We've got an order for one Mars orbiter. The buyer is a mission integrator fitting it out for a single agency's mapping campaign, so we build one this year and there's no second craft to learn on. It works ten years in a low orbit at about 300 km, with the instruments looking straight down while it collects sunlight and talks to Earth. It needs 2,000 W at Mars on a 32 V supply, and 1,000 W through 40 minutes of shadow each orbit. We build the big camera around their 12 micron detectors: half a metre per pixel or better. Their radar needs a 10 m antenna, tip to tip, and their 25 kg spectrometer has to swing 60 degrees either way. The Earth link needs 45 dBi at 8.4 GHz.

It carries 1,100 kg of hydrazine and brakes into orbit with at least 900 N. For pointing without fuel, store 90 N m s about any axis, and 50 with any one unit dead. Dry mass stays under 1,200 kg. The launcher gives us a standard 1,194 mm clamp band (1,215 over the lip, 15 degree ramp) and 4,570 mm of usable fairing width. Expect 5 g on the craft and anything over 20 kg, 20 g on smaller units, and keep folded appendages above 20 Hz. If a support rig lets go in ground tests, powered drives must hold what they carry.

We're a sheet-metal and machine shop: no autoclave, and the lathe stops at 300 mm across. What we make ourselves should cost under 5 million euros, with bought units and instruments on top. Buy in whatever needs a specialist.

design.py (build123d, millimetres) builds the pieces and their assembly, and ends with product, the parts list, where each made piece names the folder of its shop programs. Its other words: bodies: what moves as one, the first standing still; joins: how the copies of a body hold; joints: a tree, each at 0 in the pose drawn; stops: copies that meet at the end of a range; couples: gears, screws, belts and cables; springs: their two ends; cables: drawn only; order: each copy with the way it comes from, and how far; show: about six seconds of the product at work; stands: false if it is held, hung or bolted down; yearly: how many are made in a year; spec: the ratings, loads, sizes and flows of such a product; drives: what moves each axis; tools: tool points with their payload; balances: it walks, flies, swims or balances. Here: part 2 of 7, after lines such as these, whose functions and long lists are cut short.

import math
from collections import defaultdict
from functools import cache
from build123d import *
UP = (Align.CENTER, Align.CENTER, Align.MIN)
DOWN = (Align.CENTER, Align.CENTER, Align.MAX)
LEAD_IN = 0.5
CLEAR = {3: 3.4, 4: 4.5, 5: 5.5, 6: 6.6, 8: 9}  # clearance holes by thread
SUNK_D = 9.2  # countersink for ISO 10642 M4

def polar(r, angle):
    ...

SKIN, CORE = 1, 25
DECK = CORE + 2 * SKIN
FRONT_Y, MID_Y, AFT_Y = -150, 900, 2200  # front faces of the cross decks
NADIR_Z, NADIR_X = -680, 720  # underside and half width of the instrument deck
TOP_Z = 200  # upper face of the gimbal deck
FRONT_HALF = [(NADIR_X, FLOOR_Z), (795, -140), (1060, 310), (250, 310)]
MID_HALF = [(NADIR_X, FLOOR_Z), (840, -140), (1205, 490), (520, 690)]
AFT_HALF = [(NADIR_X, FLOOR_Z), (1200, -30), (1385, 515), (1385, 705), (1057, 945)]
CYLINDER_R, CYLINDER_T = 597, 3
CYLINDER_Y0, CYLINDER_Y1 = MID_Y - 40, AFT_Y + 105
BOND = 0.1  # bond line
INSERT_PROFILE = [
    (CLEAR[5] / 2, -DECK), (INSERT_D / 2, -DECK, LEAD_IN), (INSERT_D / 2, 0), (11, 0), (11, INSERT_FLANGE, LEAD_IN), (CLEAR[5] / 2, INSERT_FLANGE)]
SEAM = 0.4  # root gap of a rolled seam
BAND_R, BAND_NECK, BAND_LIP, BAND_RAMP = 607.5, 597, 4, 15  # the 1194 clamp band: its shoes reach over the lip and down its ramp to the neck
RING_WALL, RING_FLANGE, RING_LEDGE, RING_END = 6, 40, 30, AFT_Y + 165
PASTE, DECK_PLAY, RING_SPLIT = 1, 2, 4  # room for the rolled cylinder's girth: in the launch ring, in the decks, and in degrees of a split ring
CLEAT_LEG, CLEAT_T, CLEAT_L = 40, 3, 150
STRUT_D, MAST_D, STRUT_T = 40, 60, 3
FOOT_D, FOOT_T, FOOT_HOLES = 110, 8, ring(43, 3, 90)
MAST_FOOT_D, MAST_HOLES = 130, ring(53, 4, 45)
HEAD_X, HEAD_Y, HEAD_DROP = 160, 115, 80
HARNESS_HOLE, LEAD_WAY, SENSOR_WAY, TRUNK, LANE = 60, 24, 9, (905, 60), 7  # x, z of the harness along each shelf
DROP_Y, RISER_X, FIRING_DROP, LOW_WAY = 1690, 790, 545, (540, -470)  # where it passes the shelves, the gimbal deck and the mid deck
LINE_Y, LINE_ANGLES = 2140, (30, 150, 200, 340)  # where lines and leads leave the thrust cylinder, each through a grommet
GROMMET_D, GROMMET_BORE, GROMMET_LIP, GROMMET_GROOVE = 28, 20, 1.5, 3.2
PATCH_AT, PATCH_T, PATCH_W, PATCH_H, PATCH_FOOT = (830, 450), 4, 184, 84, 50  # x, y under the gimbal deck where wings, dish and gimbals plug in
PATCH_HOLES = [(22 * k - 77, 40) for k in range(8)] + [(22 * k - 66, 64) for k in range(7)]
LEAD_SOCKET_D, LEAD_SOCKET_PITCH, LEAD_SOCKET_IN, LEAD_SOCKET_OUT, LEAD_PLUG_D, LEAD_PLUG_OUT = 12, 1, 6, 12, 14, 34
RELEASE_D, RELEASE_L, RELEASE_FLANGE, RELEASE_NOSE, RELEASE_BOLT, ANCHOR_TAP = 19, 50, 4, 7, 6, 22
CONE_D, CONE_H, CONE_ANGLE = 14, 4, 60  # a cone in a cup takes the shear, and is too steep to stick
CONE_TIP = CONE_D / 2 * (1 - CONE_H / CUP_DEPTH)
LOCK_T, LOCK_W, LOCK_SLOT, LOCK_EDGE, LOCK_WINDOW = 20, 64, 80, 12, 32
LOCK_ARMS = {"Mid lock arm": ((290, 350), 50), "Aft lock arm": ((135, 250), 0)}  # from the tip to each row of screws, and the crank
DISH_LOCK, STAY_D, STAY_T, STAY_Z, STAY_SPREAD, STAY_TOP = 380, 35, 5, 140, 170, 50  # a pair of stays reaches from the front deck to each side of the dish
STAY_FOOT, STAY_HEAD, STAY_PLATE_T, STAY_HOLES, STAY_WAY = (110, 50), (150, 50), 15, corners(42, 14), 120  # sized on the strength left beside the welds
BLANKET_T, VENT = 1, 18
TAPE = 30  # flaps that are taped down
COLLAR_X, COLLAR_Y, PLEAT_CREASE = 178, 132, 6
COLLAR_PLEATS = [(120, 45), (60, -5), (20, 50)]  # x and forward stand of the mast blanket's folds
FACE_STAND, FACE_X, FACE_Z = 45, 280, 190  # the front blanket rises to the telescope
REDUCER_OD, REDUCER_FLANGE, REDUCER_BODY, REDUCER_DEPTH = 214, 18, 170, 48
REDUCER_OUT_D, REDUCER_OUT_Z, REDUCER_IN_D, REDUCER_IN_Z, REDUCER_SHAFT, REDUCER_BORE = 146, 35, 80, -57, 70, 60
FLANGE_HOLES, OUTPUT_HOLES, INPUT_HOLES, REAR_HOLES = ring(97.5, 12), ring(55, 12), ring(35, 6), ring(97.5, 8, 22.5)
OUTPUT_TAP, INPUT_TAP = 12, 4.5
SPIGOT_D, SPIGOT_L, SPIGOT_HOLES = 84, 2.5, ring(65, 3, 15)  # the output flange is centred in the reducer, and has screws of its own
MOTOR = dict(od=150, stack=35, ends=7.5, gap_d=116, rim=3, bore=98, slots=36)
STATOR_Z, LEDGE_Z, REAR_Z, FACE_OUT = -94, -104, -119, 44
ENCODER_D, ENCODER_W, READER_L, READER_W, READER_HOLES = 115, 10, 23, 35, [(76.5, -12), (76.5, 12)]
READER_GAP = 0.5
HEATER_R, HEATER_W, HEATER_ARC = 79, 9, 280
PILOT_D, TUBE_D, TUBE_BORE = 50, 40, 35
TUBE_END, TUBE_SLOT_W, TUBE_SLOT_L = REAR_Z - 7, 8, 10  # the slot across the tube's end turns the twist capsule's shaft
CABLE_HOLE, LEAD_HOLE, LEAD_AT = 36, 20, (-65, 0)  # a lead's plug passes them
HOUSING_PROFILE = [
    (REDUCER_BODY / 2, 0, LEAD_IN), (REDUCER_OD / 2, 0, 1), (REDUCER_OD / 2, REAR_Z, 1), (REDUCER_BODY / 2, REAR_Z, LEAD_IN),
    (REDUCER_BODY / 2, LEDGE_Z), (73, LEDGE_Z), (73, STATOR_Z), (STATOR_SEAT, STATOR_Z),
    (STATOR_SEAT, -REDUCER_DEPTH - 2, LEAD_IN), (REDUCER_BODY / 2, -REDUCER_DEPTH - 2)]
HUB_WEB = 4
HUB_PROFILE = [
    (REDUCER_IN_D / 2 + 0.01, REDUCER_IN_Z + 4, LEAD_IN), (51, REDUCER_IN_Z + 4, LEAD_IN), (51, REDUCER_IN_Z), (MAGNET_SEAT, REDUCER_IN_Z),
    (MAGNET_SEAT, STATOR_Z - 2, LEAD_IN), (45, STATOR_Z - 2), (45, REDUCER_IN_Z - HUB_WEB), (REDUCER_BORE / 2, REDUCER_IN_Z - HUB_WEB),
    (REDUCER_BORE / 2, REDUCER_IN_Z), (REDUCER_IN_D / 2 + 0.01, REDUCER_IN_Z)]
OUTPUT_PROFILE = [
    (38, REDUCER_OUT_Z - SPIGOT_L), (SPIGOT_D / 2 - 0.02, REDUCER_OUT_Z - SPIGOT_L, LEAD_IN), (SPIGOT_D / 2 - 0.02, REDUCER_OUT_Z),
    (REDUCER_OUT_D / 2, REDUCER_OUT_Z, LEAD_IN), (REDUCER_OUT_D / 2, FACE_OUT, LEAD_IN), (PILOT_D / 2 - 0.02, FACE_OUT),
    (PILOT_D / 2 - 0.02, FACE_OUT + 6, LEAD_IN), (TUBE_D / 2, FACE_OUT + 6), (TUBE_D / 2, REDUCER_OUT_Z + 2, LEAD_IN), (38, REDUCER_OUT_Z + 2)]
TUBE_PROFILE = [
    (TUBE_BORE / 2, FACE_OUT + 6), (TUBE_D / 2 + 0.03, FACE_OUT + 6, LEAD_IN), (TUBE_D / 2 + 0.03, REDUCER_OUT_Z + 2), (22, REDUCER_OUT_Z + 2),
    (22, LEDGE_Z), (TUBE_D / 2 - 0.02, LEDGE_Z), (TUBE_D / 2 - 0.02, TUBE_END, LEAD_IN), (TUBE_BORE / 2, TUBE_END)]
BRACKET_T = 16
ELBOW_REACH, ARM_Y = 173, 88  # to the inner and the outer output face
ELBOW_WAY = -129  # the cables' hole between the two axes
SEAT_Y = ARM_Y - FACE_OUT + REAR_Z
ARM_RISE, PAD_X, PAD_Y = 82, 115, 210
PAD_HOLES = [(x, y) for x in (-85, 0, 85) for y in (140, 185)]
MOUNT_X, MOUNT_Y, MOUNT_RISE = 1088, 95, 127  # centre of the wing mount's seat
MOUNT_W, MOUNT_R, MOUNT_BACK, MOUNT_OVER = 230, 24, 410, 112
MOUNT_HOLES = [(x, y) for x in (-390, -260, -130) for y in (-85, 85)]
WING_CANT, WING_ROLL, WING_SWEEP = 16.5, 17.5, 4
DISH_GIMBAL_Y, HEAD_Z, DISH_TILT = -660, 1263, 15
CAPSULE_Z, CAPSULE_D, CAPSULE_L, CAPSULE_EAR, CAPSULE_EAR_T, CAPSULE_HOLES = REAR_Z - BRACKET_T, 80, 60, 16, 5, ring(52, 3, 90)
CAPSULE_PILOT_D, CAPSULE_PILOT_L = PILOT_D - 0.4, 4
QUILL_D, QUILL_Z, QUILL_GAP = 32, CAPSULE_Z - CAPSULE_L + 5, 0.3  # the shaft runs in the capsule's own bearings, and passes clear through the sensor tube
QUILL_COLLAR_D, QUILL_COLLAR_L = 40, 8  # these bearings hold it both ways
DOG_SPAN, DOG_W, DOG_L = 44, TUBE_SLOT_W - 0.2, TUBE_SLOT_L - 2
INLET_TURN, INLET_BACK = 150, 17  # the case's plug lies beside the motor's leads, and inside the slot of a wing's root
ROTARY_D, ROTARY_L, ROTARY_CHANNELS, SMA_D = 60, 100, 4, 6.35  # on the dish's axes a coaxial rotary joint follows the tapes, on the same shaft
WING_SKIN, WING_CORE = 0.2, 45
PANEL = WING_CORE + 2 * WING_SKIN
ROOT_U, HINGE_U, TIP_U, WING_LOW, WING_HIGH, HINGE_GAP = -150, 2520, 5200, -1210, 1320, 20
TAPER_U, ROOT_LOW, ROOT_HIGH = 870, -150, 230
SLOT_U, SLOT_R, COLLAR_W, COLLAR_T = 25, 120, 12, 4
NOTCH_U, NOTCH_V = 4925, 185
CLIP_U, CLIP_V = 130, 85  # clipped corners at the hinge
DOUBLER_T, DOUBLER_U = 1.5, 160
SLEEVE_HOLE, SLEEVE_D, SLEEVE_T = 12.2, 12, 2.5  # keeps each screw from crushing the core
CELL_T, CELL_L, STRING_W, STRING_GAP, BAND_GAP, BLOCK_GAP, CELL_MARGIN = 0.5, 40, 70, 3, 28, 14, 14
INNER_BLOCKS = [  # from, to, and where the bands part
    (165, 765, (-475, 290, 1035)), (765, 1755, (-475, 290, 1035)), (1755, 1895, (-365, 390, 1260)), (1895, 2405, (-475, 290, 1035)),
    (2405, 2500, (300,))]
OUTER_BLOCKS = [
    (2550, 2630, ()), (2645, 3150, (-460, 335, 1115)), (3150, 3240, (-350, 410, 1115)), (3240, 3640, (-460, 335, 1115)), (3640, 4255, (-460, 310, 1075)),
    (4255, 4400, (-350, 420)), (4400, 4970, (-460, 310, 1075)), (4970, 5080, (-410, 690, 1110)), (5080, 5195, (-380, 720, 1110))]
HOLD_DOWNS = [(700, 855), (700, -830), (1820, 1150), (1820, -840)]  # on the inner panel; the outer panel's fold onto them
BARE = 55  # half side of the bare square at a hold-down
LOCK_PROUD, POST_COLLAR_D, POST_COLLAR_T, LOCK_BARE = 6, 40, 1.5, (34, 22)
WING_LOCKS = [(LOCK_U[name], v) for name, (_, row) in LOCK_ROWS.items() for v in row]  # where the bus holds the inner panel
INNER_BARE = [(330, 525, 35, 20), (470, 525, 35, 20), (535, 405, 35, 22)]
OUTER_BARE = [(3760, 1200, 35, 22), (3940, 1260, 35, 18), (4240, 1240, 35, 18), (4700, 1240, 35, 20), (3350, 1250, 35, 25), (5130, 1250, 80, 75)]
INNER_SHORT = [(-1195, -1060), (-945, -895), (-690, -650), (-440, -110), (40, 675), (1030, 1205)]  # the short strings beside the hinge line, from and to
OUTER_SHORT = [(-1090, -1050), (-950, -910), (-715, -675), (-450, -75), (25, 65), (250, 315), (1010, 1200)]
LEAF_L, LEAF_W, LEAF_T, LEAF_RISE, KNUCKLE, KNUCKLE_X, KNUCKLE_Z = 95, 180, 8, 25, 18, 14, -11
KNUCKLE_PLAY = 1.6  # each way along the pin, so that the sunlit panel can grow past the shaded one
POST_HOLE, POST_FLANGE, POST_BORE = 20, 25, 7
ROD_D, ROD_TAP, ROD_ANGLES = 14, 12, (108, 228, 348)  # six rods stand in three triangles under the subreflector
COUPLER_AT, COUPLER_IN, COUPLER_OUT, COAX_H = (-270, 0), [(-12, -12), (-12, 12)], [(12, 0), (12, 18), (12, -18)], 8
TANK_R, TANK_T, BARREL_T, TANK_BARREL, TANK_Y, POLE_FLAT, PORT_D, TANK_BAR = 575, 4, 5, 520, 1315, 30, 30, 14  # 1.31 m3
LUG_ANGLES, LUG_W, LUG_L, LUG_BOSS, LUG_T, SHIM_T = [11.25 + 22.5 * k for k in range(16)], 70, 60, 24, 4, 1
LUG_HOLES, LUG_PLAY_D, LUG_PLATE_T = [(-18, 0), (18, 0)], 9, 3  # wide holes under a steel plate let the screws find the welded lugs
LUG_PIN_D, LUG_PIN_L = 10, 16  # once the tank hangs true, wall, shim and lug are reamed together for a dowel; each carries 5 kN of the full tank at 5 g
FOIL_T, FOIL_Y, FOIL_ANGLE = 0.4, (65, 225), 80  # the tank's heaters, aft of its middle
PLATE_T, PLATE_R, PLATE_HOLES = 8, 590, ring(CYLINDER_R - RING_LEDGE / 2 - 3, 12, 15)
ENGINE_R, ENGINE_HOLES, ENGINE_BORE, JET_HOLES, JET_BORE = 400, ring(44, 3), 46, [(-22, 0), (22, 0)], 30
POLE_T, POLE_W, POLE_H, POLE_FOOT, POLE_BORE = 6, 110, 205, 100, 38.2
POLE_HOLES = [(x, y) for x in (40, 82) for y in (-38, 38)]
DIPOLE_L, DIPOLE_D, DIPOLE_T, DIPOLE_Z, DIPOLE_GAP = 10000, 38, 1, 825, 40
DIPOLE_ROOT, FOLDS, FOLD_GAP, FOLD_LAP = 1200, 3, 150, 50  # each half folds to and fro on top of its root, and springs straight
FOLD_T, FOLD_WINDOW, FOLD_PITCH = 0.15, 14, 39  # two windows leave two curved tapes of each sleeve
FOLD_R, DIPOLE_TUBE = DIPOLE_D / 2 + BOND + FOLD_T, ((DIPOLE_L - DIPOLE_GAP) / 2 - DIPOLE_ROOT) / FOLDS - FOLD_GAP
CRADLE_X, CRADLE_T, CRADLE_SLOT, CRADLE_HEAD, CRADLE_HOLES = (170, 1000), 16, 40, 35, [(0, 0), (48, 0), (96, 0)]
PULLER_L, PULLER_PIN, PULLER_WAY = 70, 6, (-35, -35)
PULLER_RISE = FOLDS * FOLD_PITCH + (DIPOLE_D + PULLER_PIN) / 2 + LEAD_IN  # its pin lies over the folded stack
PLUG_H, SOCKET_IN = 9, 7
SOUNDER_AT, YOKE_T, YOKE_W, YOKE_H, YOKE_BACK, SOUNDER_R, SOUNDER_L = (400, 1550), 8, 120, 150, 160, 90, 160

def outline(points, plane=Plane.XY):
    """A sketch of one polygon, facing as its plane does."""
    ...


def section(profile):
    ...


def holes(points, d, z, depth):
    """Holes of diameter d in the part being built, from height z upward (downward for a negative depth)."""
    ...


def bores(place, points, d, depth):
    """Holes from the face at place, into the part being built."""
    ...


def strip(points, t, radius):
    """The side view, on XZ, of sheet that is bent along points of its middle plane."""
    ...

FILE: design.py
def lobe(r, x, half, plane):
    """A round end of radius r about the origin, whose sides run to +-half at x."""
    angle = math.degrees(math.atan2(half, x) - math.copysign(math.acos(r / math.hypot(x, half)), -x))
    side = polar(r, angle)
    with BuildSketch(plane) as sketch:
        with BuildLine():
            ThreePointArc(side, (-math.copysign(r, x), 0), (side[0], -side[1]))
            Polyline((side[0], -side[1]), (x, -half), (x, half), side)
        make_face()
    return sketch.sketch


def spun_wall(mandrel, t):
    """The section, on XZ, of a wall of thickness t outside the edges of a mandrel."""
    outside = lambda edge, u: edge @ u + Vector((edge % u).Y, -(edge % u).X) * t
    with BuildSketch(Plane.XZ) as sketch:
        with BuildLine():
            add(mandrel)
            for edge in mandrel:
                if edge.geom_type == GeomType.LINE:
                    Line(outside(edge, 0), outside(edge, 1))
                elif edge.geom_type == GeomType.CIRCLE:
                    ThreePointArc(*(outside(edge, u) for u in (0, 0.5, 1)))
                elif edge.geom_type == GeomType.BSPLINE:
                    Spline(*(outside(edge, k / 6) for k in range(7)), tangents=(edge % 0, edge % 1))
                else:
                    Bezier(outside(edge, 0), Axis(outside(edge, 0), edge % 0).intersect(Axis(outside(edge, 1), edge % 1)), outside(edge, 1))
            Line(mandrel[0] @ 0, outside(mandrel[0], 0))
            Line(mandrel[-1] @ 1, outside(mandrel[-1], 1))
        make_face()
    return sketch.sketch


def stations(mandrel):
    """Points along a mandrel, each with the way out through the wall."""
    counts = [1 if edge.geom_type == GeomType.LINE else max(8, round(edge.length / min(25, math.sqrt(edge.length) / 1.6))) for edge in mandrel]
    marks = [(mandrel[0], 0), *((edge, k / count) for edge, count in zip(mandrel, counts) for k in range(1, count + 1))]
    return [(edge @ u, Vector((edge % u).Y, -(edge % u).X)) for edge, u in marks]


def large_spun_wall(mandrel, t):
    """As spun_wall, from station to station of the mandrel: within 0.06 of the curve"""
    marks = stations(mandrel)
    return outline([(p.X, p.Y) for p in [at for at, _ in marks] + [at + out * t for at, out in reversed(marks)]], Plane.XZ)


def flanged(curve, depth, r):
    """A mandrel's curve, turned over into a flat rim at depth that ends at r."""
    end, way = curve @ 1, curve % 1
    flat = end.X + (depth - end.Y) / math.tan(math.atan2(way.Y, way.X) / 2)
    return [curve, Edge.make_tangent_arc(end, way, (flat, depth)), Edge.make_line((flat, depth), (r, depth))]


def bowl(hole_r, r, depth, rim, turn=8):
    """The mandrel of a paraboloid with a flat rim; the bowl's radius and depth are to where the two would meet."""
    rise = lambda x: depth * (x / r) ** 2
    slope = math.atan(2 * depth / r)
    end = r - turn * math.tan(slope / 2) * math.cos(slope)
    curve = Edge.make_bezier((hole_r, rise(hole_r)), ((hole_r + end) / 2, depth * hole_r * end / r**2), (end, rise(end)))
    return flanged(curve, depth, r + rim)


def rolled(r, t, length):
    """A shell of outer radius r along z, with its seam at -y."""
    with BuildPart() as shell:
        gap = math.degrees(SEAM / r)
        with BuildSketch(Plane.XZ.rotated((0, 0, gap / 2 - 90))):
            with Locations((r - t / 2, length / 2)):
                Rectangle(t, length)
        revolve(axis=Axis.Z, revolution_arc=360 - gap)
    return shell.part


def folded(facets, t, crease=2):
    """Soft sheet through flat facets of its middle plane. An edge that two facets share is a fold of radius crease or more; where folds meet, a vent is cut."""
    key = lambda p: tuple(round(c, 1) for c in p)
    edges = lambda f: [(key(a), key(b)) for a, b in zip(f, f[1:] + f[:1])]
    todo, laid = [[Vector(p) for p in f] for f in facets[1:]], [[Vector(p) for p in facets[0]]]
    for facet in laid:  # all facets are turned the same way up
        for other in [f for f in todo if {frozenset(e) for e in edges(f)} & {frozenset(e) for e in edges(facet)}]:
            todo = [f for f in todo if f is not other]
            laid.append(other[::-1] if set(edges(other)) & set(edges(facet)) else other)
    normal = {e: sum((a.cross(b) for a, b in zip(f, f[1:] + f[:1])), Vector()).normalized() for f in laid for e in edges(f)}
    folds = [e for e in normal if e[::-1] in normal]

    def vent(a, b):
        """How far from a the fold toward b begins."""
        angles = [(Vector(q) - a).get_angle(b - a) for p, q in folds if p == key(a) and q != key(b)]
        return max(VENT, (1.25 * crease + 2.5 * t) / math.radians(min(angles))) if angles and (key(a), key(b)) in folds else VENT * (len(angles) > 1)

    parts = []
    for facet in laid:
        sides, points = edges(facet), []
        for k, (a, b) in enumerate(zip(facet, facet[1:] + facet[:1])):
            up, along = normal[sides[k]], (b - a).normalized()
            start, end = a + along * vent(a, b), b - along * vent(b, a)
            if sides[k] in folds:
                other = normal[sides[k][::-1]]
                angle = math.atan2(up.cross(other).dot(along), up.dot(other))
                radius = max(crease, 1 / abs(angle))
                back = up.cross(along) * radius * math.tan(abs(angle) / 2)
                start, end = start + back, end + back
                points += [start, end]
                if sides[k] < sides[k][::-1]:
                    cut = Face(Wire.make_polygon([start - up * t / 2, end - up * t / 2, end + up * t / 2, start + up * t / 2]))
                    parts.append(Solid.revolve(cut, math.degrees(abs(angle)), Axis(start - up * math.copysign(radius, angle), along * math.copysign(1, angle))))
            else:
                long = (b - a).length > 4 * VENT
                if sides[k - 1] not in folds or (vent(a, b) and long):
                    points.append(start)
                if sides[(k + 1) % len(sides)] in folds and vent(b, a) and long:
                    points.append(end)
        parts.append(Solid.extrude(Face(Wire.make_polygon([p - up * t / 2 for p in points])), up * t))
    return parts[0].fuse(*parts[1:], glue=True, tol=1e-4)


def layer(panel, t):
    """A skin or the core of a sandwich panel, with all the holes that the panel has."""
    with BuildPart() as sheet:
        with BuildSketch():
            add(outline(panel.outline))
            for x, y, d in panel.holes:
                with Locations((x, y)):
                    Circle(d / 2, mode=Mode.SUBTRACT)
            if panel.slotted:
                add(root_slot(SLOT_R), mode=Mode.SUBTRACT)
        extrude(amount=t)
    return sheet.part


# ================================================================ Bus


@cache
def make_thrust_cylinder():
    with BuildPart() as cylinder:
        add(rolled(CYLINDER_R, CYLINDER_T, CYLINDER_Y1 - CYLINDER_Y0))
        for angle in LUG_ANGLES:
            lug = Rot(0, 0, angle) * Pos(CYLINDER_R, 0, CYLINDER_Y1 - TANK_Y) * Rot(0, 90, 0)
            bores(lug, LUG_HOLES, LUG_PLAY_D, 2 * CYLINDER_T)
            bores(lug, [(0, 0)], LUG_PIN_D, 2 * CYLINDER_T)
        for angle in LINE_ANGLES:
            bores(Rot(0, 0, angle) * Pos(CYLINDER_R, 0, CYLINDER_Y1 - LINE_Y) * Rot(0, 90, 0), [(0, 0)], LEAD_WAY, 2 * CYLINDER_T)
    return cylinder.part


def launch_ring_profile():
    """z runs aft from the aft deck's outer face."""
    r, ledge, end = CYLINDER_R + PASTE, CYLINDER_Y1 - AFT_Y - DECK, RING_END - AFT_Y - DECK
    ramp, bore = (BAND_R - BAND_NECK) * math.tan(math.radians(BAND_RAMP)), BAND_NECK - RING_WALL
    return [(r, 0), (r + RING_FLANGE, 0), (r + RING_FLANGE, RING_WALL), (r + RING_WALL, RING_WALL), (r + RING_WALL, ledge + 10), (BAND_NECK, ledge + 16),
            (BAND_NECK, end - BAND_LIP - ramp), (BAND_R, end - BAND_LIP), (BAND_R, end), (bore, end), (bore, ledge + 10), (r - RING_LEDGE, ledge + 10),
            (r - RING_LEDGE, ledge), (r, ledge)]


@cache
def make_launch_ring():
    with BuildPart() as launch_ring:
        revolve(section(launch_ring_profile()), Axis.Z)
        holes(PLATE_HOLES, 6, CYLINDER_Y1 - AFT_Y - DECK, 10)
    return launch_ring.part


@cache
def make_ring_bond():
    """Paste that is injected between the cylinder and the launch ring, once a jig has centred them."""
    with BuildPart() as paste:
        Cylinder(CYLINDER_R + PASTE, CYLINDER_Y1 - AFT_Y - DECK, align=UP)
        Hole(CYLINDER_R)
    return paste.part


def angle_profile(r, leg, t):
    return [(r, 0), (r + leg, 0), (r + leg, t), (r + t, t), (r + t, leg), (r, leg)]


def deck_ring_profile():
    return angle_profile(CYLINDER_R + BOND, CLEAT_LEG, CLEAT_T)


@cache
def make_deck_ring():
    with BuildPart() as deck_ring:
        revolve(section(deck_ring_profile()), Axis.Z, revolution_arc=360 - RING_SPLIT)
    return deck_ring.part


@cache
def make_aft_skin():
    return layer(aft_deck, SKIN)


@cache
def make_aft_core():
    return layer(aft_deck, CORE)


@cache
def make_mid_skin():
    return layer(mid_deck, SKIN)


@cache
def make_mid_core():
    return layer(mid_deck, CORE)


@cache
def make_front_skin():
    return layer(front_deck, SKIN)


@cache
def make_front_core():
    return layer(front_deck, CORE)


@cache
def make_nadir_skin():
    return layer(nadir_deck, SKIN)


@cache
def make_nadir_core():
    return layer(nadir_deck, CORE)


@cache
def make_top_skin():
    return layer(top_deck, SKIN)


@cache
def make_top_core():
    return layer(top_deck, CORE)


@cache
def make_shelf_skin():
    return layer(shelves[1], SKIN)


@cache
def make_shelf_core():
    return layer(shelves[1], CORE)


@cache
def make_web_skin():
    return layer(web, SKIN)


@cache
def make_web_core():
    return layer(web, CORE)


@cache
def make_cleat():
    with BuildPart() as cleat:
        extrude(outline(angle_profile(0, CLEAT_LEG, CLEAT_T)), CLEAT_L / 2, both=True)
    return cleat.part


@cache
def make_deck_insert():
    with BuildPart() as insert:
        revolve(section(INSERT_PROFILE), Axis.Z)
    return insert.part


def bush(hole, length=DECK):
    """It lines a cable's way through a deck or a bracket."""
    with BuildPart() as sleeve:
        Cylinder(hole / 2 - BOND, length, align=UP)
        Hole(hole / 2 - 1)
    return sleeve.part


@cache
def make_harness_bush():
    return bush(HARNESS_HOLE)


@cache
def make_lead_bush():
    return bush(LEAD_WAY)


@cache
def make_sensor_lead_bush():
    return bush(SENSOR_WAY)


@cache
def make_short_lead_bush():
    return bush(LEAD_WAY, YOKE_T)


@cache
def make_line_grommet():
    """Its groove takes the thrust cylinder's wall, whose outside is at z = 0."""
    with BuildPart() as grommet:
        Cylinder(LEAD_WAY / 2, GROMMET_GROOVE, align=DOWN)
        with Locations((0, 0, 0), (0, 0, -GROMMET_GROOVE - GROMMET_LIP)):
            Cylinder(GROMMET_D / 2, GROMMET_LIP, align=UP)
        Hole(GROMMET_BORE / 2)
    return grommet.part


def strut(name, d, wall=STRUT_T, tap=0):
    """A tube or rod along z, with both ends mitred to lie on parallel faces; a rod has a tapped hole square to each."""
    _, length, mitre = struts[name]
    lean = Vector(-math.sin(math.radians(mitre)), 0, math.cos(math.radians(mitre)))
    with BuildPart() as tube:
        with BuildSketch(Plane.XY.offset(-d)):
            Circle(d / 2)
            if wall:
                Circle(d / 2 - wall, mode=Mode.SUBTRACT)
        extrude(amount=length + 2 * d)
        split(bisect_by=Plane((0, 0, 0), z_dir=lean), keep=Keep.TOP)
        split(bisect_by=Plane((0, 0, length), z_dir=lean), keep=Keep.BOTTOM)
        for z, way in ((0, -lean), (length, lean)) if tap else ():
            bores(Plane((0, 0, z), z_dir=way).location, [(0, 0)], 5, tap)
    return tube.part


@cache
def make_lower_strut():
    return strut("Lower strut", STRUT_D)


@cache
def make_front_mast_strut():
    return strut("Front mast strut", MAST_D)


@cache
def make_rear_mast_strut():
    return strut("Rear mast strut", MAST_D)


def strut_foot(d, fixing):
    with BuildPart() as foot:
        Cylinder(d / 2, FOOT_T, align=UP)
        holes(fixing, 5, 0, FOOT_T)
        holes([(0, 0)], 7, 0, FOOT_T)  # vents the tube
    return foot.part


@cache
def make_strut_foot():
    return strut_foot(FOOT_D, FOOT_HOLES)


@cache
def make_mast_foot():
    return strut_foot(MAST_FOOT_D, MAST_HOLES)


def lock_holes(name):
    rows, crank = LOCK_ARMS[name]
    return [(-x, crank + side * (LOCK_W / 2 - LOCK_EDGE)) for x in rows for side in (1, -1)]


LOCK_SEAT = Pos(0, 0, LOCK_T / 2) * Rot(0, 90, 0) * Rot(0, 0, 90)


def lock_arm(name):
    """It lies on a deck and reaches out to the folded wing; a release sits in the fork of its tip, at x = 0."""
    (first, last), crank = LOCK_ARMS[name]
    spine = [(0, 0), *[(-LOCK_SLOT, 0), (2 * LOCK_EDGE - first, crank)] * bool(crank), (-last - LOCK_EDGE, crank)]
    with BuildPart() as arm:
        with BuildSketch():
            add(outline([(x, y + side * LOCK_W / 2) for side in (1, -1) for x, y in spine[::side]]))
            SlotOverall(2 * LOCK_SLOT, RELEASE_D + 3, mode=Mode.SUBTRACT)
            with Locations((-(first + last) / 2, crank)):
                SlotOverall(last - first - LOCK_EDGE, LOCK_WINDOW, mode=Mode.SUBTRACT)
            if crank:
                a, b = Vector(spine[1]), Vector(spine[2])
                SlotCenterPoint((a + b) / 2, b + (a - b).normalized() * LOCK_WINDOW, LOCK_WINDOW, mode=Mode.SUBTRACT)
        extrude(amount=LOCK_T)
        holes(lock_holes(name), 5, 0, LOCK_T)
        bores(LOCK_SEAT, JET_HOLES, 5, ROD_TAP)
    return arm.part


@cache
def make_mid_lock_arm():
    return lock_arm("Mid lock arm")


@cache
def make_aft_lock_arm():
    return lock_arm("Aft lock arm")


def stay_tube(name):
    """A tube along z, cut to lie on its foot and under its head."""
    length, foot, head = stays[name]
    with BuildPart() as tube:
        with BuildSketch(Plane.XY.offset(-STAY_D)):
            Circle(STAY_D / 2)
            Circle(STAY_D / 2 - STAY_T, mode=Mode.SUBTRACT)
        extrude(amount=length + 2 * STAY_D)
        split(bisect_by=Plane((0, 0, 0), z_dir=foot), keep=Keep.TOP)
        split(bisect_by=Plane((0, 0, length), z_dir=head), keep=Keep.BOTTOM)
    return tube.part


@cache
def make_right_stay():
    return stay_tube("Right stay")


@cache
def make_left_stay():
    return stay_tube("Left stay")


def stay_plate(size, fixing, bore):
    with BuildPart() as plate:
        with BuildSketch():
            RectangleRounded(*size, 6)
        extrude(amount=STAY_PLATE_T)
        holes(fixing, 5, 0, STAY_PLATE_T)
        holes([(0, 0)], bore, 0, STAY_PLATE_T)
    return plate.part


@cache
def make_stay_foot():
    return stay_plate(STAY_FOOT, STAY_HOLES, 7)  # the hole vents the tube


@cache
def make_stay_head():
    return stay_plate(STAY_HEAD, JET_HOLES, RELEASE_D + 1)


def flanged_unit(profile):
    """A round unit with a flange for two screws on z = 0."""
    with BuildPart() as body:
        with BuildSketch():
            SlotCenterPoint((0, 0), JET_HOLES[1], RELEASE_D + 0.5)
        extrude(amount=RELEASE_FLANGE)
        revolve(section(profile), Axis.Z)
        holes(JET_HOLES, CLEAR[5], 0, RELEASE_FLANGE)
    return body.part


@cache
def make_launch_release():
    """As fired: its spring has drawn the broken bolt back inside."""
    tip = RELEASE_NOSE + CONE_H
    return flanged_unit([
        (0, -RELEASE_L), (RELEASE_D / 2, -RELEASE_L, 2), (RELEASE_D / 2, 1), (CONE_D / 2, 1), (CONE_D / 2, RELEASE_NOSE), (CONE_TIP, tip), (POST_BORE / 2, tip),
        (POST_BORE / 2, RELEASE_NOSE), (0, RELEASE_NOSE)])


@cache
def make_pin_puller():
    """As fired, with its pin drawn back."""
    tip = CRADLE_SLOT / 2 + 1 - CRADLE_HEAD
    return flanged_unit([(0, tip), (PULLER_PIN / 2, tip, LEAD_IN), (PULLER_PIN / 2, 1), (RELEASE_D / 2, 1), (RELEASE_D / 2, PULLER_L, 2), (0, PULLER_L)])


PATCH_SOCKETS = [Pos(0, y, z) * Rot(0, -90, 0) for y, z in PATCH_HOLES]


@cache
def make_patch_bracket():
    with BuildPart() as bracket:
        extrude(strip([(PATCH_FOOT, PATCH_T / 2), (PATCH_T / 2, PATCH_T / 2), (PATCH_T / 2, PATCH_H)], PATCH_T, 1.5 * PATCH_T), PATCH_W / 2, both=True)
        for socket in PATCH_SOCKETS:
            bores(socket, [(0, 0)], LEAD_SOCKET_D, PATCH_T)
    return bracket.part


def seat_holes(place):
    """What the rear face of a gimbal actuator, and the twist capsule behind it, need of their seat."""
    bores(place, REAR_HOLES, CLEAR[8], BRACKET_T)
    bores(place, [(0, 0)], PILOT_D, BRACKET_T)
    bores(place, CAPSULE_HOLES, 5, BRACKET_T)
    bores(place, [LEAD_AT], LEAD_HOLE, BRACKET_T)


@cache
def make_mast_head():
    with BuildPart() as head:
        with BuildSketch():
            Rectangle(2 * HEAD_X, 2 * HEAD_Y)
        extrude(amount=-BRACKET_T)
        chamfer(head.edges().filter_by(Axis.Z).group_by(Axis.Y)[0], 30)
        with Locations((0, HEAD_Y - BRACKET_T / 2, 0)):
            Box(2 * HEAD_X, BRACKET_T, HEAD_DROP, align=DOWN)
        seat_holes(Pos(0, 0, 0))
    return head.part


MOUNT_SEAT = Pos(0, 0, MOUNT_RISE) * Rot(0, 90 + WING_CANT, 0)


@cache
def make_wing_mount():
    top = (MOUNT_SEAT * Pos(-MOUNT_OVER, 0, -BRACKET_T / 2)).position
    heel = top.X - (top.Z - BRACKET_T / 2) * math.tan(math.radians(WING_CANT))
    with BuildPart() as mount:
        extrude(strip([(-MOUNT_BACK, BRACKET_T / 2), (heel, BRACKET_T / 2), (top.X, top.Z)], BRACKET_T, MOUNT_R), MOUNT_W / 2, both=True)
        seat_holes(MOUNT_SEAT)
        holes(MOUNT_HOLES, 5, 0, BRACKET_T)
        holes([(RISER_X - MOUNT_X, 0)], HARNESS_HOLE, 0, BRACKET_T)
    return mount.part


def upright(t, width, height, foot, radius):
    """An L of sheet: its foot on z = 0 toward +x, its outer face on x = 0, with a round top about the given height."""
    with BuildPart() as bracket:
        extrude(strip([(foot, t / 2), (t / 2, t / 2), (t / 2, height)], t, radius), width / 2, both=True)
        with BuildSketch(Plane.YZ):
            with Locations((0, height)):
                Circle(width / 2)
        extrude(amount=t)
    return bracket.part


@cache
def make_pole_bracket():
    with BuildPart() as bracket:
        add(upright(POLE_T, POLE_W, POLE_H, POLE_FOOT, 1.5 * POLE_T))
        bores(Pos(POLE_T, 0, POLE_H) * Rot(0, 90, 0), [(0, 0)], POLE_BORE, POLE_T)
        bores(Pos(POLE_T, 0, POLE_H / 2) * Rot(0, 90, 0), [(0, 0)], 60, POLE_T)
        holes(POLE_HOLES, 5, 0, POLE_T)
    return bracket.part


def dipole_tube(length):
    with BuildPart() as tube:
        with BuildSketch():
            Circle(DIPOLE_D / 2)
            Circle(DIPOLE_D / 2 - DIPOLE_T, mode=Mode.SUBTRACT)
        extrude(amount=length)
    return tube.part


@cache
def make_dipole_root():
    return dipole_tube(DIPOLE_ROOT)


@cache
def make_dipole_tube():
    return dipole_tube(DIPOLE_TUBE)


@cache
def make_fold_sleeve():
    """A tape spring hinge: folded, its tapes lie flat and drive with 0.2 N m; straight, they take their curve again and lock."""
    with BuildPart() as sleeve:
        add(rolled(FOLD_R, FOLD_T, FOLD_GAP + 2 * FOLD_LAP))
        with BuildSketch(Plane.XZ):
            with Locations((0, FOLD_LAP + FOLD_GAP / 2)):
                SlotOverall(FOLD_GAP, FOLD_WINDOW, rotation=90)
        extrude(amount=DIPOLE_D, both=True, mode=Mode.SUBTRACT)
    return sleeve.part


CRADLE_FOOT, PULLER_SEAT = (Pos(x, y, CRADLE_T / 2) * Rot(-90, 0, 0) for x, y in ((0, 0), (PULLER_RISE, POLE_H + CRADLE_HEAD)))


@cache
def make_dipole_cradle():
    """It stands on its edge at y = 0. The dipole's root is bonded into the foot of its slot, which takes the folded tubes along x."""
    low, high, waist = CRADLE_HOLES[0][0] - 15, CRADLE_HOLES[-1][0] + 15, POLE_H - 80
    fore, aft = POLE_H - CRADLE_HEAD, POLE_H + CRADLE_HEAD
    with BuildPart() as cradle:
        with BuildSketch():
            add(outline([
                (low, 0), (high, 0), (high, waist), (PULLER_RISE, fore), (PULLER_RISE, POLE_H), (PULLER_RISE + 32, POLE_H), (PULLER_RISE + 32, aft),
                (-CRADLE_HEAD, aft), (-CRADLE_HEAD, fore), (low, waist)]))
            with Locations((0, POLE_H)):
                Circle(POLE_BORE / 2, mode=Mode.SUBTRACT)
                Rectangle(2 * PULLER_RISE, CRADLE_SLOT, align=(Align.MIN, Align.CENTER), mode=Mode.SUBTRACT)
            with Locations(((low + high) / 2, fore / 2 + 10)):
                SlotOverall(fore - 30, high - low - 36, rotation=90, mode=Mode.SUBTRACT)
        extrude(amount=CRADLE_T)
        bores(CRADLE_FOOT * Rot(180, 0, 0), CRADLE_HOLES, 5, ROD_TAP)
        bores(PULLER_SEAT, JET_HOLES, 5, 10)
        bores(PULLER_SEAT, [(0, 0)], CLEAR[PULLER_PIN], CRADLE_HEAD - LEAD_IN)
    return cradle.part


# ================================================================ Blankets


def station(half, y):
    """A deck's half outline at y, moved out to the middle of the blanket that lies on its edge."""
    points = [Vector(NADIR_X, NADIR_Z), *(Vector(p) for p in half), Vector(0, half[-1][1])]
    out = [Vector((b - a).Y, -(b - a).X).normalized() for a, b in zip(points, points[1:])]
    grown = [p + (a + b) * (BLANKET_T / 2 / (1 + a.dot(b))) for p, a, b in zip(points[1:], out, out[1:])]
    return [Vector(p.X, y, p.Y) for p in grown]


def flap(a, b, way):
    """A tab along the edge from a to b, with its ends cut back."""
    along = (b - a).normalized()
    out = Vector(way) - along * along.dot(Vector(way))
    return [a, b, b + out - along * out.length, a + out + along * out.length]


def left(p):
    return Vector(-p.X, p.Y, p.Z)


def sided(facets, side):
    return facets if side > 0 else [[left(p) for p in facet] for facet in facets]


F, M, N, A = station(FRONT_HALF, FRONT_Y + DECK), station(MID_HALF, MID_Y), station(MID_HALF, MID_Y + DECK), station(AFT_HALF, AFT_Y)
PAD_W, PAD_H = MOUNT_W / 2 + 8, MOUNT_OVER + 8  # the opening round a wing mount
PAD = [(Pos(MOUNT_X, MOUNT_Y, TOP_Z) * MOUNT_SEAT * Pos(x, y, 2)).position for x, y in ((140, -PAD_W), (140, PAD_W), (-PAD_H, PAD_W), (-PAD_H, -PAD_W))]
AHEAD, ASTERN, BELOW = (0, -DECK, 0), (0, DECK, 0), (0, 0, -DECK + 1)

def edge_point(a, b, part, toward=None):
    """A point of the mid deck's edge from a to b; with toward, the floor of a notch there, round a lock arm."""
    return a + (b - a) * part + ((toward - M[2]) * ((LOCK_T + 6) / (MID_Y - toward.Y)) if toward else Vector())


def side_blanket(side):
    notches = [edge_point(M[2], M[1], part, toward) for part, toward in ((0, PAD[1]), (0.1, PAD[1]), (0.1, None), (0.5, None), (0.5, PAD[1]), (0.69, PAD[1]), (0.69, None))]
    return folded(sided([
        [F[0], F[1], M[0]], [F[1], M[1], M[0]], [F[1], PAD[1], M[1]], [PAD[1], *notches, M[1]], [PAD[1], PAD[2], edge_point(M[2], M[3], 0, PAD[2]), notches[0]],
        [F[1], PAD[0], PAD[1]], [F[1], F[2], PAD[0]], [F[2], PAD[3], PAD[0]], flap(F[0], F[1], AHEAD), flap(F[1], F[2], AHEAD), flap(F[0], M[0], BELOW)], side), BLANKET_T)


def shoulder_blanket(side):
    notch = [edge_point(M[2], M[3], part, toward) for part, toward in ((0.17, None), (0.17, PAD[2]), (0, PAD[2]))]
    return folded(sided([[F[2], F[3], PAD[3]], [PAD[3], F[3], M[3]], [PAD[3], M[3], PAD[2]], [PAD[2], M[3], *notch], flap(F[2], F[3], AHEAD)], side), BLANKET_T)


def bay_blanket(side):
    return folded(sided([
        [N[0], A[0], A[1]], [N[0], A[1], N[1]], [N[1], A[1], N[2]], [N[2], A[1], A[2]], [N[2], A[2], A[3]], flap(N[0], N[1], AHEAD), flap(N[1], N[2], AHEAD),
        flap(A[0], A[1], ASTERN), flap(A[1], A[2], ASTERN), flap(A[2], A[3], ASTERN), flap(N[0], A[0], BELOW)], side), BLANKET_T)


def eave_blanket(side):
    return folded(sided([[N[3], A[3], A[4]], [N[2], A[3], N[3]], flap(N[2], N[3], AHEAD), flap(A[3], A[4], ASTERN)], side), BLANKET_T)


@cache
def make_right_side_blanket():
    return side_blanket(1)


@cache
def make_left_side_blanket():
    return side_blanket(-1)


@cache
def make_right_shoulder_blanket():
    return shoulder_blanket(1)


@cache
def make_left_shoulder_blanket():
    return shoulder_blanket(-1)


@cache
def make_right_bay_blanket():
    return bay_blanket(1)


@cache
def make_left_bay_blanket():
    return bay_blanket(-1)


@cache
def make_roof_blanket():
    return folded([[N[3], A[4], left(A[4]), left(N[3])], flap(N[3], left(N[3]), AHEAD), flap(A[4], left(A[4]), ASTERN)], BLANKET_T)


@cache
def make_right_eave_blanket():
    return eave_blanket(1)


@cache
def make_left_eave_blanket():
    return eave_blanket(-1)


COLLAR_FRONT, COLLAR_REAR = Vector(COLLAR_X, DISH_GIMBAL_Y - COLLAR_Y, HEAD_Z), Vector(COLLAR_X, DISH_GIMBAL_Y + COLLAR_Y, HEAD_Z + 10)


@cache
def make_mast_blanket():
    hem = [Vector(x, FRONT_Y, F[3].Z) for x in (F[3].X, 110, 30)]
    top = [COLLAR_FRONT, *(Vector(x, COLLAR_FRONT.Y - stand, HEAD_Z) for x, stand in COLLAR_PLEATS)]
    top[-1].X = hem[-1].X
    half = [[hem[2], top[3], top[2]], [hem[2], top[2], hem[1]], [hem[1], top[2], top[1]], [hem[1], top[1], hem[0]], [hem[0], top[1], top[0]],
            [hem[0], top[0], COLLAR_REAR], [hem[0], COLLAR_REAR, M[3]], flap(hem[0], hem[1], ASTERN)]
    return folded([[hem[2], top[3], left(top[3]), left(hem[2])], *half, *sided(half, -1)], BLANKET_T, PLEAT_CREASE)


@cache
def make_spine_blanket():
    ridge = Vector(0, COLLAR_REAR.Y, COLLAR_REAR.Z + 25)
    half = [[M[3], COLLAR_REAR, ridge]]
    return folded([[M[3], ridge, left(M[3])], *half, *sided(half, -1)], BLANKET_T)


@cache
def make_face_blanket():
    y = FRONT_Y - BLANKET_T / 2
    hem = [Vector(x - inset, y, z + rise) for (x, z), inset, rise in zip(FRONT_HALF, (TAPE, TAPE, 2 * TAPE), (-DECK, 10, -TAPE))]
    low, waist, high = (Vector(FACE_X, FRONT_Y - FACE_STAND * rise, z) for rise, z in ((0.4, NADIR_Z + TAPE), (1, -330), (0.7, FACE_Z)))
    half = [[hem[2], hem[1], high], [hem[1], waist, high], [hem[1], hem[0], waist], [hem[0], low, waist], flap(hem[0], hem[1], (TAPE - 2, 0, 0)), flap(hem[1], hem[2], (TAPE, 0, 0))]
    with BuildPart() as blanket:
        add(folded([[hem[2], high, left(high), left(hem[2])], flap(hem[2], left(hem[2]), (0, 0, TAPE)), *half, *sided(half, -1)], BLANKET_T))
        with Locations(*((side * (DISH_LOCK + STAY_SPREAD), FRONT_Y, STAY_Z) for side in (1, -1))):  # round the outer stays' feet
            Box(STAY_FOOT[0] + 6, 2 * FACE_STAND, STAY_FOOT[1] + 6, mode=Mode.SUBTRACT)
    return blanket.part


# ================================================================ Gimbals


@cache
def make_actuator_housing():
    with BuildPart() as housing:
        revolve(section(HOUSING_PROFILE), Axis.Z)
        holes(FLANGE_HOLES, 8, 0, -18)
        holes(REAR_HOLES, 8, REAR_Z, 16)
        holes(READER_HOLES, 3, LEDGE_Z, 7)
    return housing.part


@cache
def make_rotor_hub():
    with BuildPart() as hub:
        revolve(section(HUB_PROFILE), Axis.Z)
        holes(INPUT_HOLES, CLEAR[4], REDUCER_IN_Z, -HUB_WEB)
    return hub.part


@cache
def make_output_flange():
    with BuildPart() as flange:
        revolve(section(OUTPUT_PROFILE), Axis.Z)
        holes(OUTPUT_HOLES, CLEAR[8], REDUCER_OUT_Z, FACE_OUT - REDUCER_OUT_Z)
        with Locations(*((x, y, FACE_OUT) for x, y in SPIGOT_HOLES)):
            CounterSinkHole(CLEAR[4] / 2, SUNK_D / 2, FACE_OUT - REDUCER_OUT_Z, 90)
    return flange.part


@cache
def make_sensor_tube():
    with BuildPart() as tube:
        revolve(section(TUBE_PROFILE), Axis.Z)
        with Locations((0, 0, TUBE_END)):
            Box(2 * TUBE_D, TUBE_SLOT_W, TUBE_SLOT_L, align=UP, mode=Mode.SUBTRACT)
    return tube.part


def output_holes(place):
    bores(place, OUTPUT_HOLES, CLEAR[8], BRACKET_T)
    bores(place, [(0, 0)], PILOT_D, BRACKET_T)


@cache
def make_elbow():
    with BuildPart() as elbow:
        seat, foot = Plane((0, SEAT_Y, 0), (1, 0, 0), (0, -1, 0)), Plane((-ELBOW_REACH, 0, 0), (0, 1, 0), (1, 0, 0))
        extrude(lobe(REDUCER_OD / 2, BRACKET_T - ELBOW_REACH, REDUCER_OUT_D / 2, seat), BRACKET_T, dir=seat.z_dir)
        extrude(lobe(REDUCER_OUT_D / 2, SEAT_Y - BRACKET_T, REDUCER_OUT_D / 2, foot), BRACKET_T, dir=foot.z_dir)
        seat_holes(Pos(0, SEAT_Y, 0) * Rot(-90, 0, 0))
        bores(Pos(ELBOW_WAY, SEAT_Y, 0) * Rot(-90, 0, 0), [(0, 0)], CABLE_HOLE, BRACKET_T)
        output_holes(Pos(-ELBOW_REACH, 0, 0) * Rot(0, -90, 0))
    return elbow.part


@cache
def make_root_arm():
    with BuildPart() as arm:
        lug = Plane((0, ARM_Y, 0), (0, 0, 1), (0, 1, 0))
        extrude(lobe(REDUCER_OUT_D / 2, ARM_RISE - BRACKET_T, PAD_X, lug), BRACKET_T, dir=lug.z_dir)
        with Locations((0, (ARM_Y + PAD_Y) / 2, ARM_RISE)):
            Box(2 * PAD_X, PAD_Y - ARM_Y, BRACKET_T, align=DOWN)
        fillet(arm.edges().filter_by(Axis.Z).group_by(Axis.Y)[-1], 15)
        output_holes(Pos(0, ARM_Y, 0) * Rot(90, 0, 0))
        holes(PAD_HOLES, 6, ARM_RISE, -BRACKET_T)
    return arm.part


@cache
def make_reducer_housing():
    with BuildPart() as case:
        with Locations((0, 0, -REDUCER_DEPTH)):
            Cylinder(REDUCER_BODY / 2, REDUCER_DEPTH + REDUCER_OUT_Z - 1, align=UP)
        chamfer(case.edges().filter_by(GeomType.CIRCLE), 0.8)
        Cylinder(REDUCER_OD / 2, REDUCER_FLANGE, align=UP)
        holes(FLANGE_HOLES, CLEAR[8], 0, REDUCER_FLANGE)
        holes([(0, 0)], REDUCER_OUT_D + 0.9, 2, REDUCER_OUT_Z)  # the output turns in here, on its crossed rollers
        Hole(REDUCER_SHAFT / 2 + 0.45)
    return case.part


@cache
def make_reducer_output():
    with BuildPart() as disc:
        with Locations((0, 0, 2.3)):
            Cylinder(REDUCER_OUT_D / 2, REDUCER_OUT_Z - 2.3, align=UP)
        chamfer(disc.edges().filter_by(GeomType.CIRCLE), LEAD_IN)
        holes(OUTPUT_HOLES, 8, REDUCER_OUT_Z, -OUTPUT_TAP)
        holes(SPIGOT_HOLES, 4, REDUCER_OUT_Z, -OUTPUT_TAP)
        holes([(0, 0)], SPIGOT_D, REDUCER_OUT_Z, -SPIGOT_L - LEAD_IN)
        Hole(REDUCER_SHAFT / 2 + 0.45)
    return disc.part


@cache
def make_reducer_input():
    with BuildPart() as shaft:
        with Locations((0, 0, REDUCER_IN_Z)):
            Cylinder(REDUCER_SHAFT / 2, REDUCER_OUT_Z + 1 - REDUCER_IN_Z, align=UP)
            Cylinder(REDUCER_IN_D / 2, -REDUCER_DEPTH - 0.4 - REDUCER_IN_Z, align=UP)
        holes(INPUT_HOLES, 4, REDUCER_IN_Z, INPUT_TAP)
        Hole(REDUCER_BORE / 2)
    return shaft.part


def motor_stack(od, stack, gap_d, slots, **_):
    with BuildPart() as iron:
        Cylinder(od / 2, stack, align=UP)
        Hole(gap_d / 2)
        with PolarLocations(gap_d / 2, slots):
            Box(2.4, 1.2, stack, align=UP, mode=Mode.SUBTRACT)
    return iron.part


def motor_windings(od, stack, ends, gap_d, rim, **_):
    """Both end windings, with the Hall board and the phase leads at +z."""
    outer, inner = od / 2 - rim, gap_d / 2 + 1.3
    with BuildPart() as windings:
        revolve(section([(inner, 0), (outer, 0), (outer, -ends, 0.3 * ends), (inner, -ends, 0.3 * ends)]), Axis.Z)
        revolve(section([(inner, stack), (outer, stack), (outer, stack + ends, 0.3 * ends), (inner, stack + ends, 0.3 * ends)]), Axis.Z)
        with Locations(*((*polar((inner + outer) / 2, angle), stack + ends) for angle in (170, 180, 190))):
            Cylinder(1, 3, align=UP)
        with Locations(((inner + outer) / 2, 0, stack + ends)):
            Box(outer - inner - 1, 16, 1.2, align=UP)
    return windings.part


def motor_magnets(stack, gap_d, bore, slots, **_):
    with BuildPart() as rotor:
        with Locations((0, 0, -2)):
            Cylinder(gap_d / 2 - 0.6, stack + 4, align=UP)
            with PolarLocations(gap_d / 2 - 0.6, slots + 2 * (slots // 12)):
                Box(4, 0.5, stack + 4, align=UP, mode=Mode.SUBTRACT)
        Hole(bore / 2)
    return rotor.part


@cache
def make_gimbal_stator():
    return motor_stack(**MOTOR)


@cache
def make_gimbal_windings():
    return motor_windings(**MOTOR)


@cache
def make_gimbal_magnets():
    return motor_magnets(**MOTOR)


@cache
def make_encoder_ring():
    with BuildPart() as encoder:
        Cylinder(ENCODER_D / 2, ENCODER_W, align=DOWN)
        Hole(TUBE_D / 2)
    return encoder.part


@cache
def make_encoder_reader():
    with BuildPart() as reader:
        with Locations((ENCODER_D / 2 + READER_GAP, 0, 0)):
            Box(READER_L, READER_W, ENCODER_W, align=(Align.MIN, Align.CENTER, Align.MAX))
        fillet(reader.edges().filter_by(Axis.Z), 1.5)
        holes(READER_HOLES, CLEAR[3], 0, -ENCODER_W)
    return reader.part


@cache
def make_actuator_heater():
    with BuildPart() as heater:
        with BuildSketch(Plane.XZ):
            with Locations((HEATER_R, -FOIL_T / 2)):
                Rectangle(HEATER_W, FOIL_T)
        revolve(axis=Axis.Z, revolution_arc=HEATER_ARC)
    return heater.part


CAPSULE_SOCKET = Rot(0, 0, INLET_TURN) * Pos(CAPSULE_D / 2, 0, CAPSULE_Z - INLET_BACK) * Rot(0, 90, 0)
ROTARY_PORTS = [
    Rot(0, 0, INLET_TURN) * Pos(ROTARY_D / 2, 0, CAPSULE_Z - CAPSULE_L - (k + 0.5) * ROTARY_L / ROTARY_CHANNELS) * Rot(0, 90, 0) for k in range(ROTARY_CHANNELS)]


@cache
def make_wing_capsule_case():
    with BuildPart() as case:
        revolve(section([
            (0, CAPSULE_Z - CAPSULE_L), (CAPSULE_D / 2, CAPSULE_Z - CAPSULE_L, 1), (CAPSULE_D / 2, CAPSULE_Z), (CAPSULE_PILOT_D / 2, CAPSULE_Z),
            (CAPSULE_PILOT_D / 2, CAPSULE_Z + CAPSULE_PILOT_L, 1), (0, CAPSULE_Z + CAPSULE_PILOT_L)]), Axis.Z)
        with BuildSketch(Plane.XY.offset(CAPSULE_Z)):
            for x, y in CAPSULE_HOLES:
                SlotCenterPoint((0.8 * x, 0.8 * y), (x, y), CAPSULE_EAR)
        extrude(amount=-CAPSULE_EAR_T)
        holes(CAPSULE_HOLES, CLEAR[5], CAPSULE_Z, -CAPSULE_EAR_T)
        with Locations(CAPSULE_SOCKET):
            Cylinder(INLET_BACK - 1, SOCKET_IN, align=DOWN)
            add(make_socket())
        holes([(0, 0)], QUILL_D + 2 * QUILL_GAP, QUILL_Z - QUILL_GAP, CAPSULE_L)
        holes([(0, 0)], QUILL_COLLAR_D + 2 * QUILL_GAP, QUILL_Z - QUILL_GAP, QUILL_COLLAR_L + 2 * QUILL_GAP)
    return case.part


@cache
def make_dish_capsule_case():
    with BuildPart() as case:
        add(make_wing_capsule_case())
        with Locations((0, 0, CAPSULE_Z - CAPSULE_L)):
            Cylinder(ROTARY_D / 2, ROTARY_L, align=DOWN)
        chamfer(case.edges().sort_by(Axis.Z)[0], 1)
        with Locations(*ROTARY_PORTS):
            Cylinder(SMA_D / 2, 2 * COAX_H)
    return case.part


def capsule_shaft():
    with BuildPart() as shaft:
        with Locations((0, 0, TUBE_END)):
            Box(DOG_SPAN, DOG_W, DOG_L, align=UP)
        chamfer(shaft.edges().filter_by(Axis.X).group_by(Axis.Z)[-1], 1)
        with Locations((0, 0, QUILL_Z)):
            Cylinder(QUILL_D / 2, FACE_OUT - QUILL_Z, align=UP)
            Cylinder(QUILL_COLLAR_D / 2, QUILL_COLLAR_L, align=UP)
        with Locations((0, 0, FACE_OUT)):
            add(make_socket())
    return shaft.part


@cache
def make_wing_capsule_shaft():
    return capsule_shaft()


@cache
def make_dish_capsule_shaft():
    return capsule_shaft()


# ================================================================ Wings


def root_slot(r):
    """The way of the gimbal through the panel's root."""
    with BuildSketch() as slot:
        SlotCenterPoint((ROOT_U, 0), (SLOT_U, 0), 2 * r)
    return slot.sketch


def wing_edges(u):
    """The inner panel's lower and upper edge at u."""
    part = min((u - ROOT_U) / (TAPER_U - ROOT_U), 1)
    return ROOT_LOW + part * (WING_LOW - ROOT_LOW), ROOT_HIGH + part * (WING_HIGH - ROOT_HIGH)


@cache
def make_inner_skin():
    return layer(inner_panels[1], WING_SKIN)


@cache
def make_inner_core():
    return layer(inner_panels[1], WING_CORE)


@cache
def make_outer_skin():
    return layer(outer_panels[1], WING_SKIN)


@cache
def make_outer_core():
    return layer(outer_panels[1], WING_CORE)


@cache
def make_root_doubler():
    low, high = wing_edges(DOUBLER_U)
    with BuildPart() as doubler:
        with BuildSketch():
            add(outline([(ROOT_U, ROOT_LOW), (DOUBLER_U, low), (DOUBLER_U, high), (ROOT_U, ROOT_HIGH)]))
            add(root_slot(SLOT_R), mode=Mode.SUBTRACT)
        extrude(amount=DOUBLER_T)
        holes(PAD_HOLES, CLEAR[6], 0, DOUBLER_T)
    return doubler.part


@cache
def make_panel_sleeve():
    with BuildPart() as sleeve:
        Cylinder(SLEEVE_D / 2, PANEL, align=DOWN)
        Hole(SLEEVE_D / 2 - SLEEVE_T)
    return sleeve.part


@cache
def make_root_collar():
    with BuildPart() as collar:
        with BuildSketch():
            add(root_slot(SLOT_R + COLLAR_W))
            add(root_slot(SLOT_R), mode=Mode.SUBTRACT)
            with Locations((-54, 0)):
                Rectangle(500, 500, align=(Align.MAX, Align.CENTER), mode=Mode.SUBTRACT)
        extrude(amount=COLLAR_T)
    return collar.part


def cell_strings(blocks, bare, side):
    """Strings of glassed cells across a panel, block by block and band by band; they step back at edges and round bare places."""
    strings = []
    for start, end, breaks in blocks:
        count = round((end - start - BLOCK_GAP) / STRING_W)
        pitch = (end - start - BLOCK_GAP + STRING_GAP) / count
        for u0 in (start + k * pitch for k in range(count)):
            u1 = u0 + pitch - STRING_GAP
            low, high = wing_edges(u0)
            high -= max(0, CLIP_V * (1 - (min(abs(u0 - HINGE_U), abs(u1 - HINGE_U)) - HINGE_GAP) / CLIP_U))
            gaps = [(v - BAND_GAP / 2, v + BAND_GAP / 2) for v in breaks] + [(v - h, v + h) for u, v, w, h in bare if u0 < u + w - 12 and u1 > u - w + 12]
            v0 = low + CELL_MARGIN
            for a, b in sorted([*gaps, (high - CELL_MARGIN, high + 2000)]):
                if a - v0 >= CELL_L:
                    strings.append(((u0 + u1) / 2 * side, (v0 + a) / 2, u1 - u0, a - v0))
                v0 = max(v0, b)
    with BuildPart() as cells:
        add([Pos(u, v) * Solid.make_box(w, h, CELL_T, Plane((-w / 2, -h / 2, 0))) for u, v, w, h in strings])
    return cells.part


def beside_hinge(block, strings):
    """The bare places between the short strings of a block."""
    ends = [WING_LOW, *(v for string in strings for v in string), WING_HIGH]
    return [(block[0], (a + b) / 2, STRING_W / 4, (b - a) / 2) for a, b in zip(ends[::2], ends[1::2])]


def inner_cells(side):
    fittings = [*((*lock, *LOCK_BARE) for lock in WING_LOCKS), *((u, v, BARE, BARE) for u, v in HOLD_DOWNS)]
    return cell_strings(INNER_BLOCKS, [*fittings, *INNER_BARE, *beside_hinge(INNER_BLOCKS[-1], INNER_SHORT)], side)


def outer_cells(side):
    notch = (TIP_U, 0, TIP_U - NOTCH_U + 14, NOTCH_V + CELL_MARGIN)
    return cell_strings(OUTER_BLOCKS, [notch, *OUTER_BARE, *beside_hinge(OUTER_BLOCKS[0], OUTER_SHORT), *((2 * HINGE_U - u, v, BARE, BARE) for u, v in HOLD_DOWNS)], side)


@cache
def make_right_inner_cells():
    return inner_cells(1)


@cache
def make_left_inner_cells():
    return inner_cells(-1)


@cache
def make_right_outer_cells():
    return outer_cells(1)


@cache
def make_left_outer_cells():
    return outer_cells(-1)


KNUCKLE_Y = (-LEAF_W / 2 + KNUCKLE / 2, LEAF_W / 2 - 1.5 * KNUCKLE - KNUCKLE_PLAY)  # two like leaves mesh
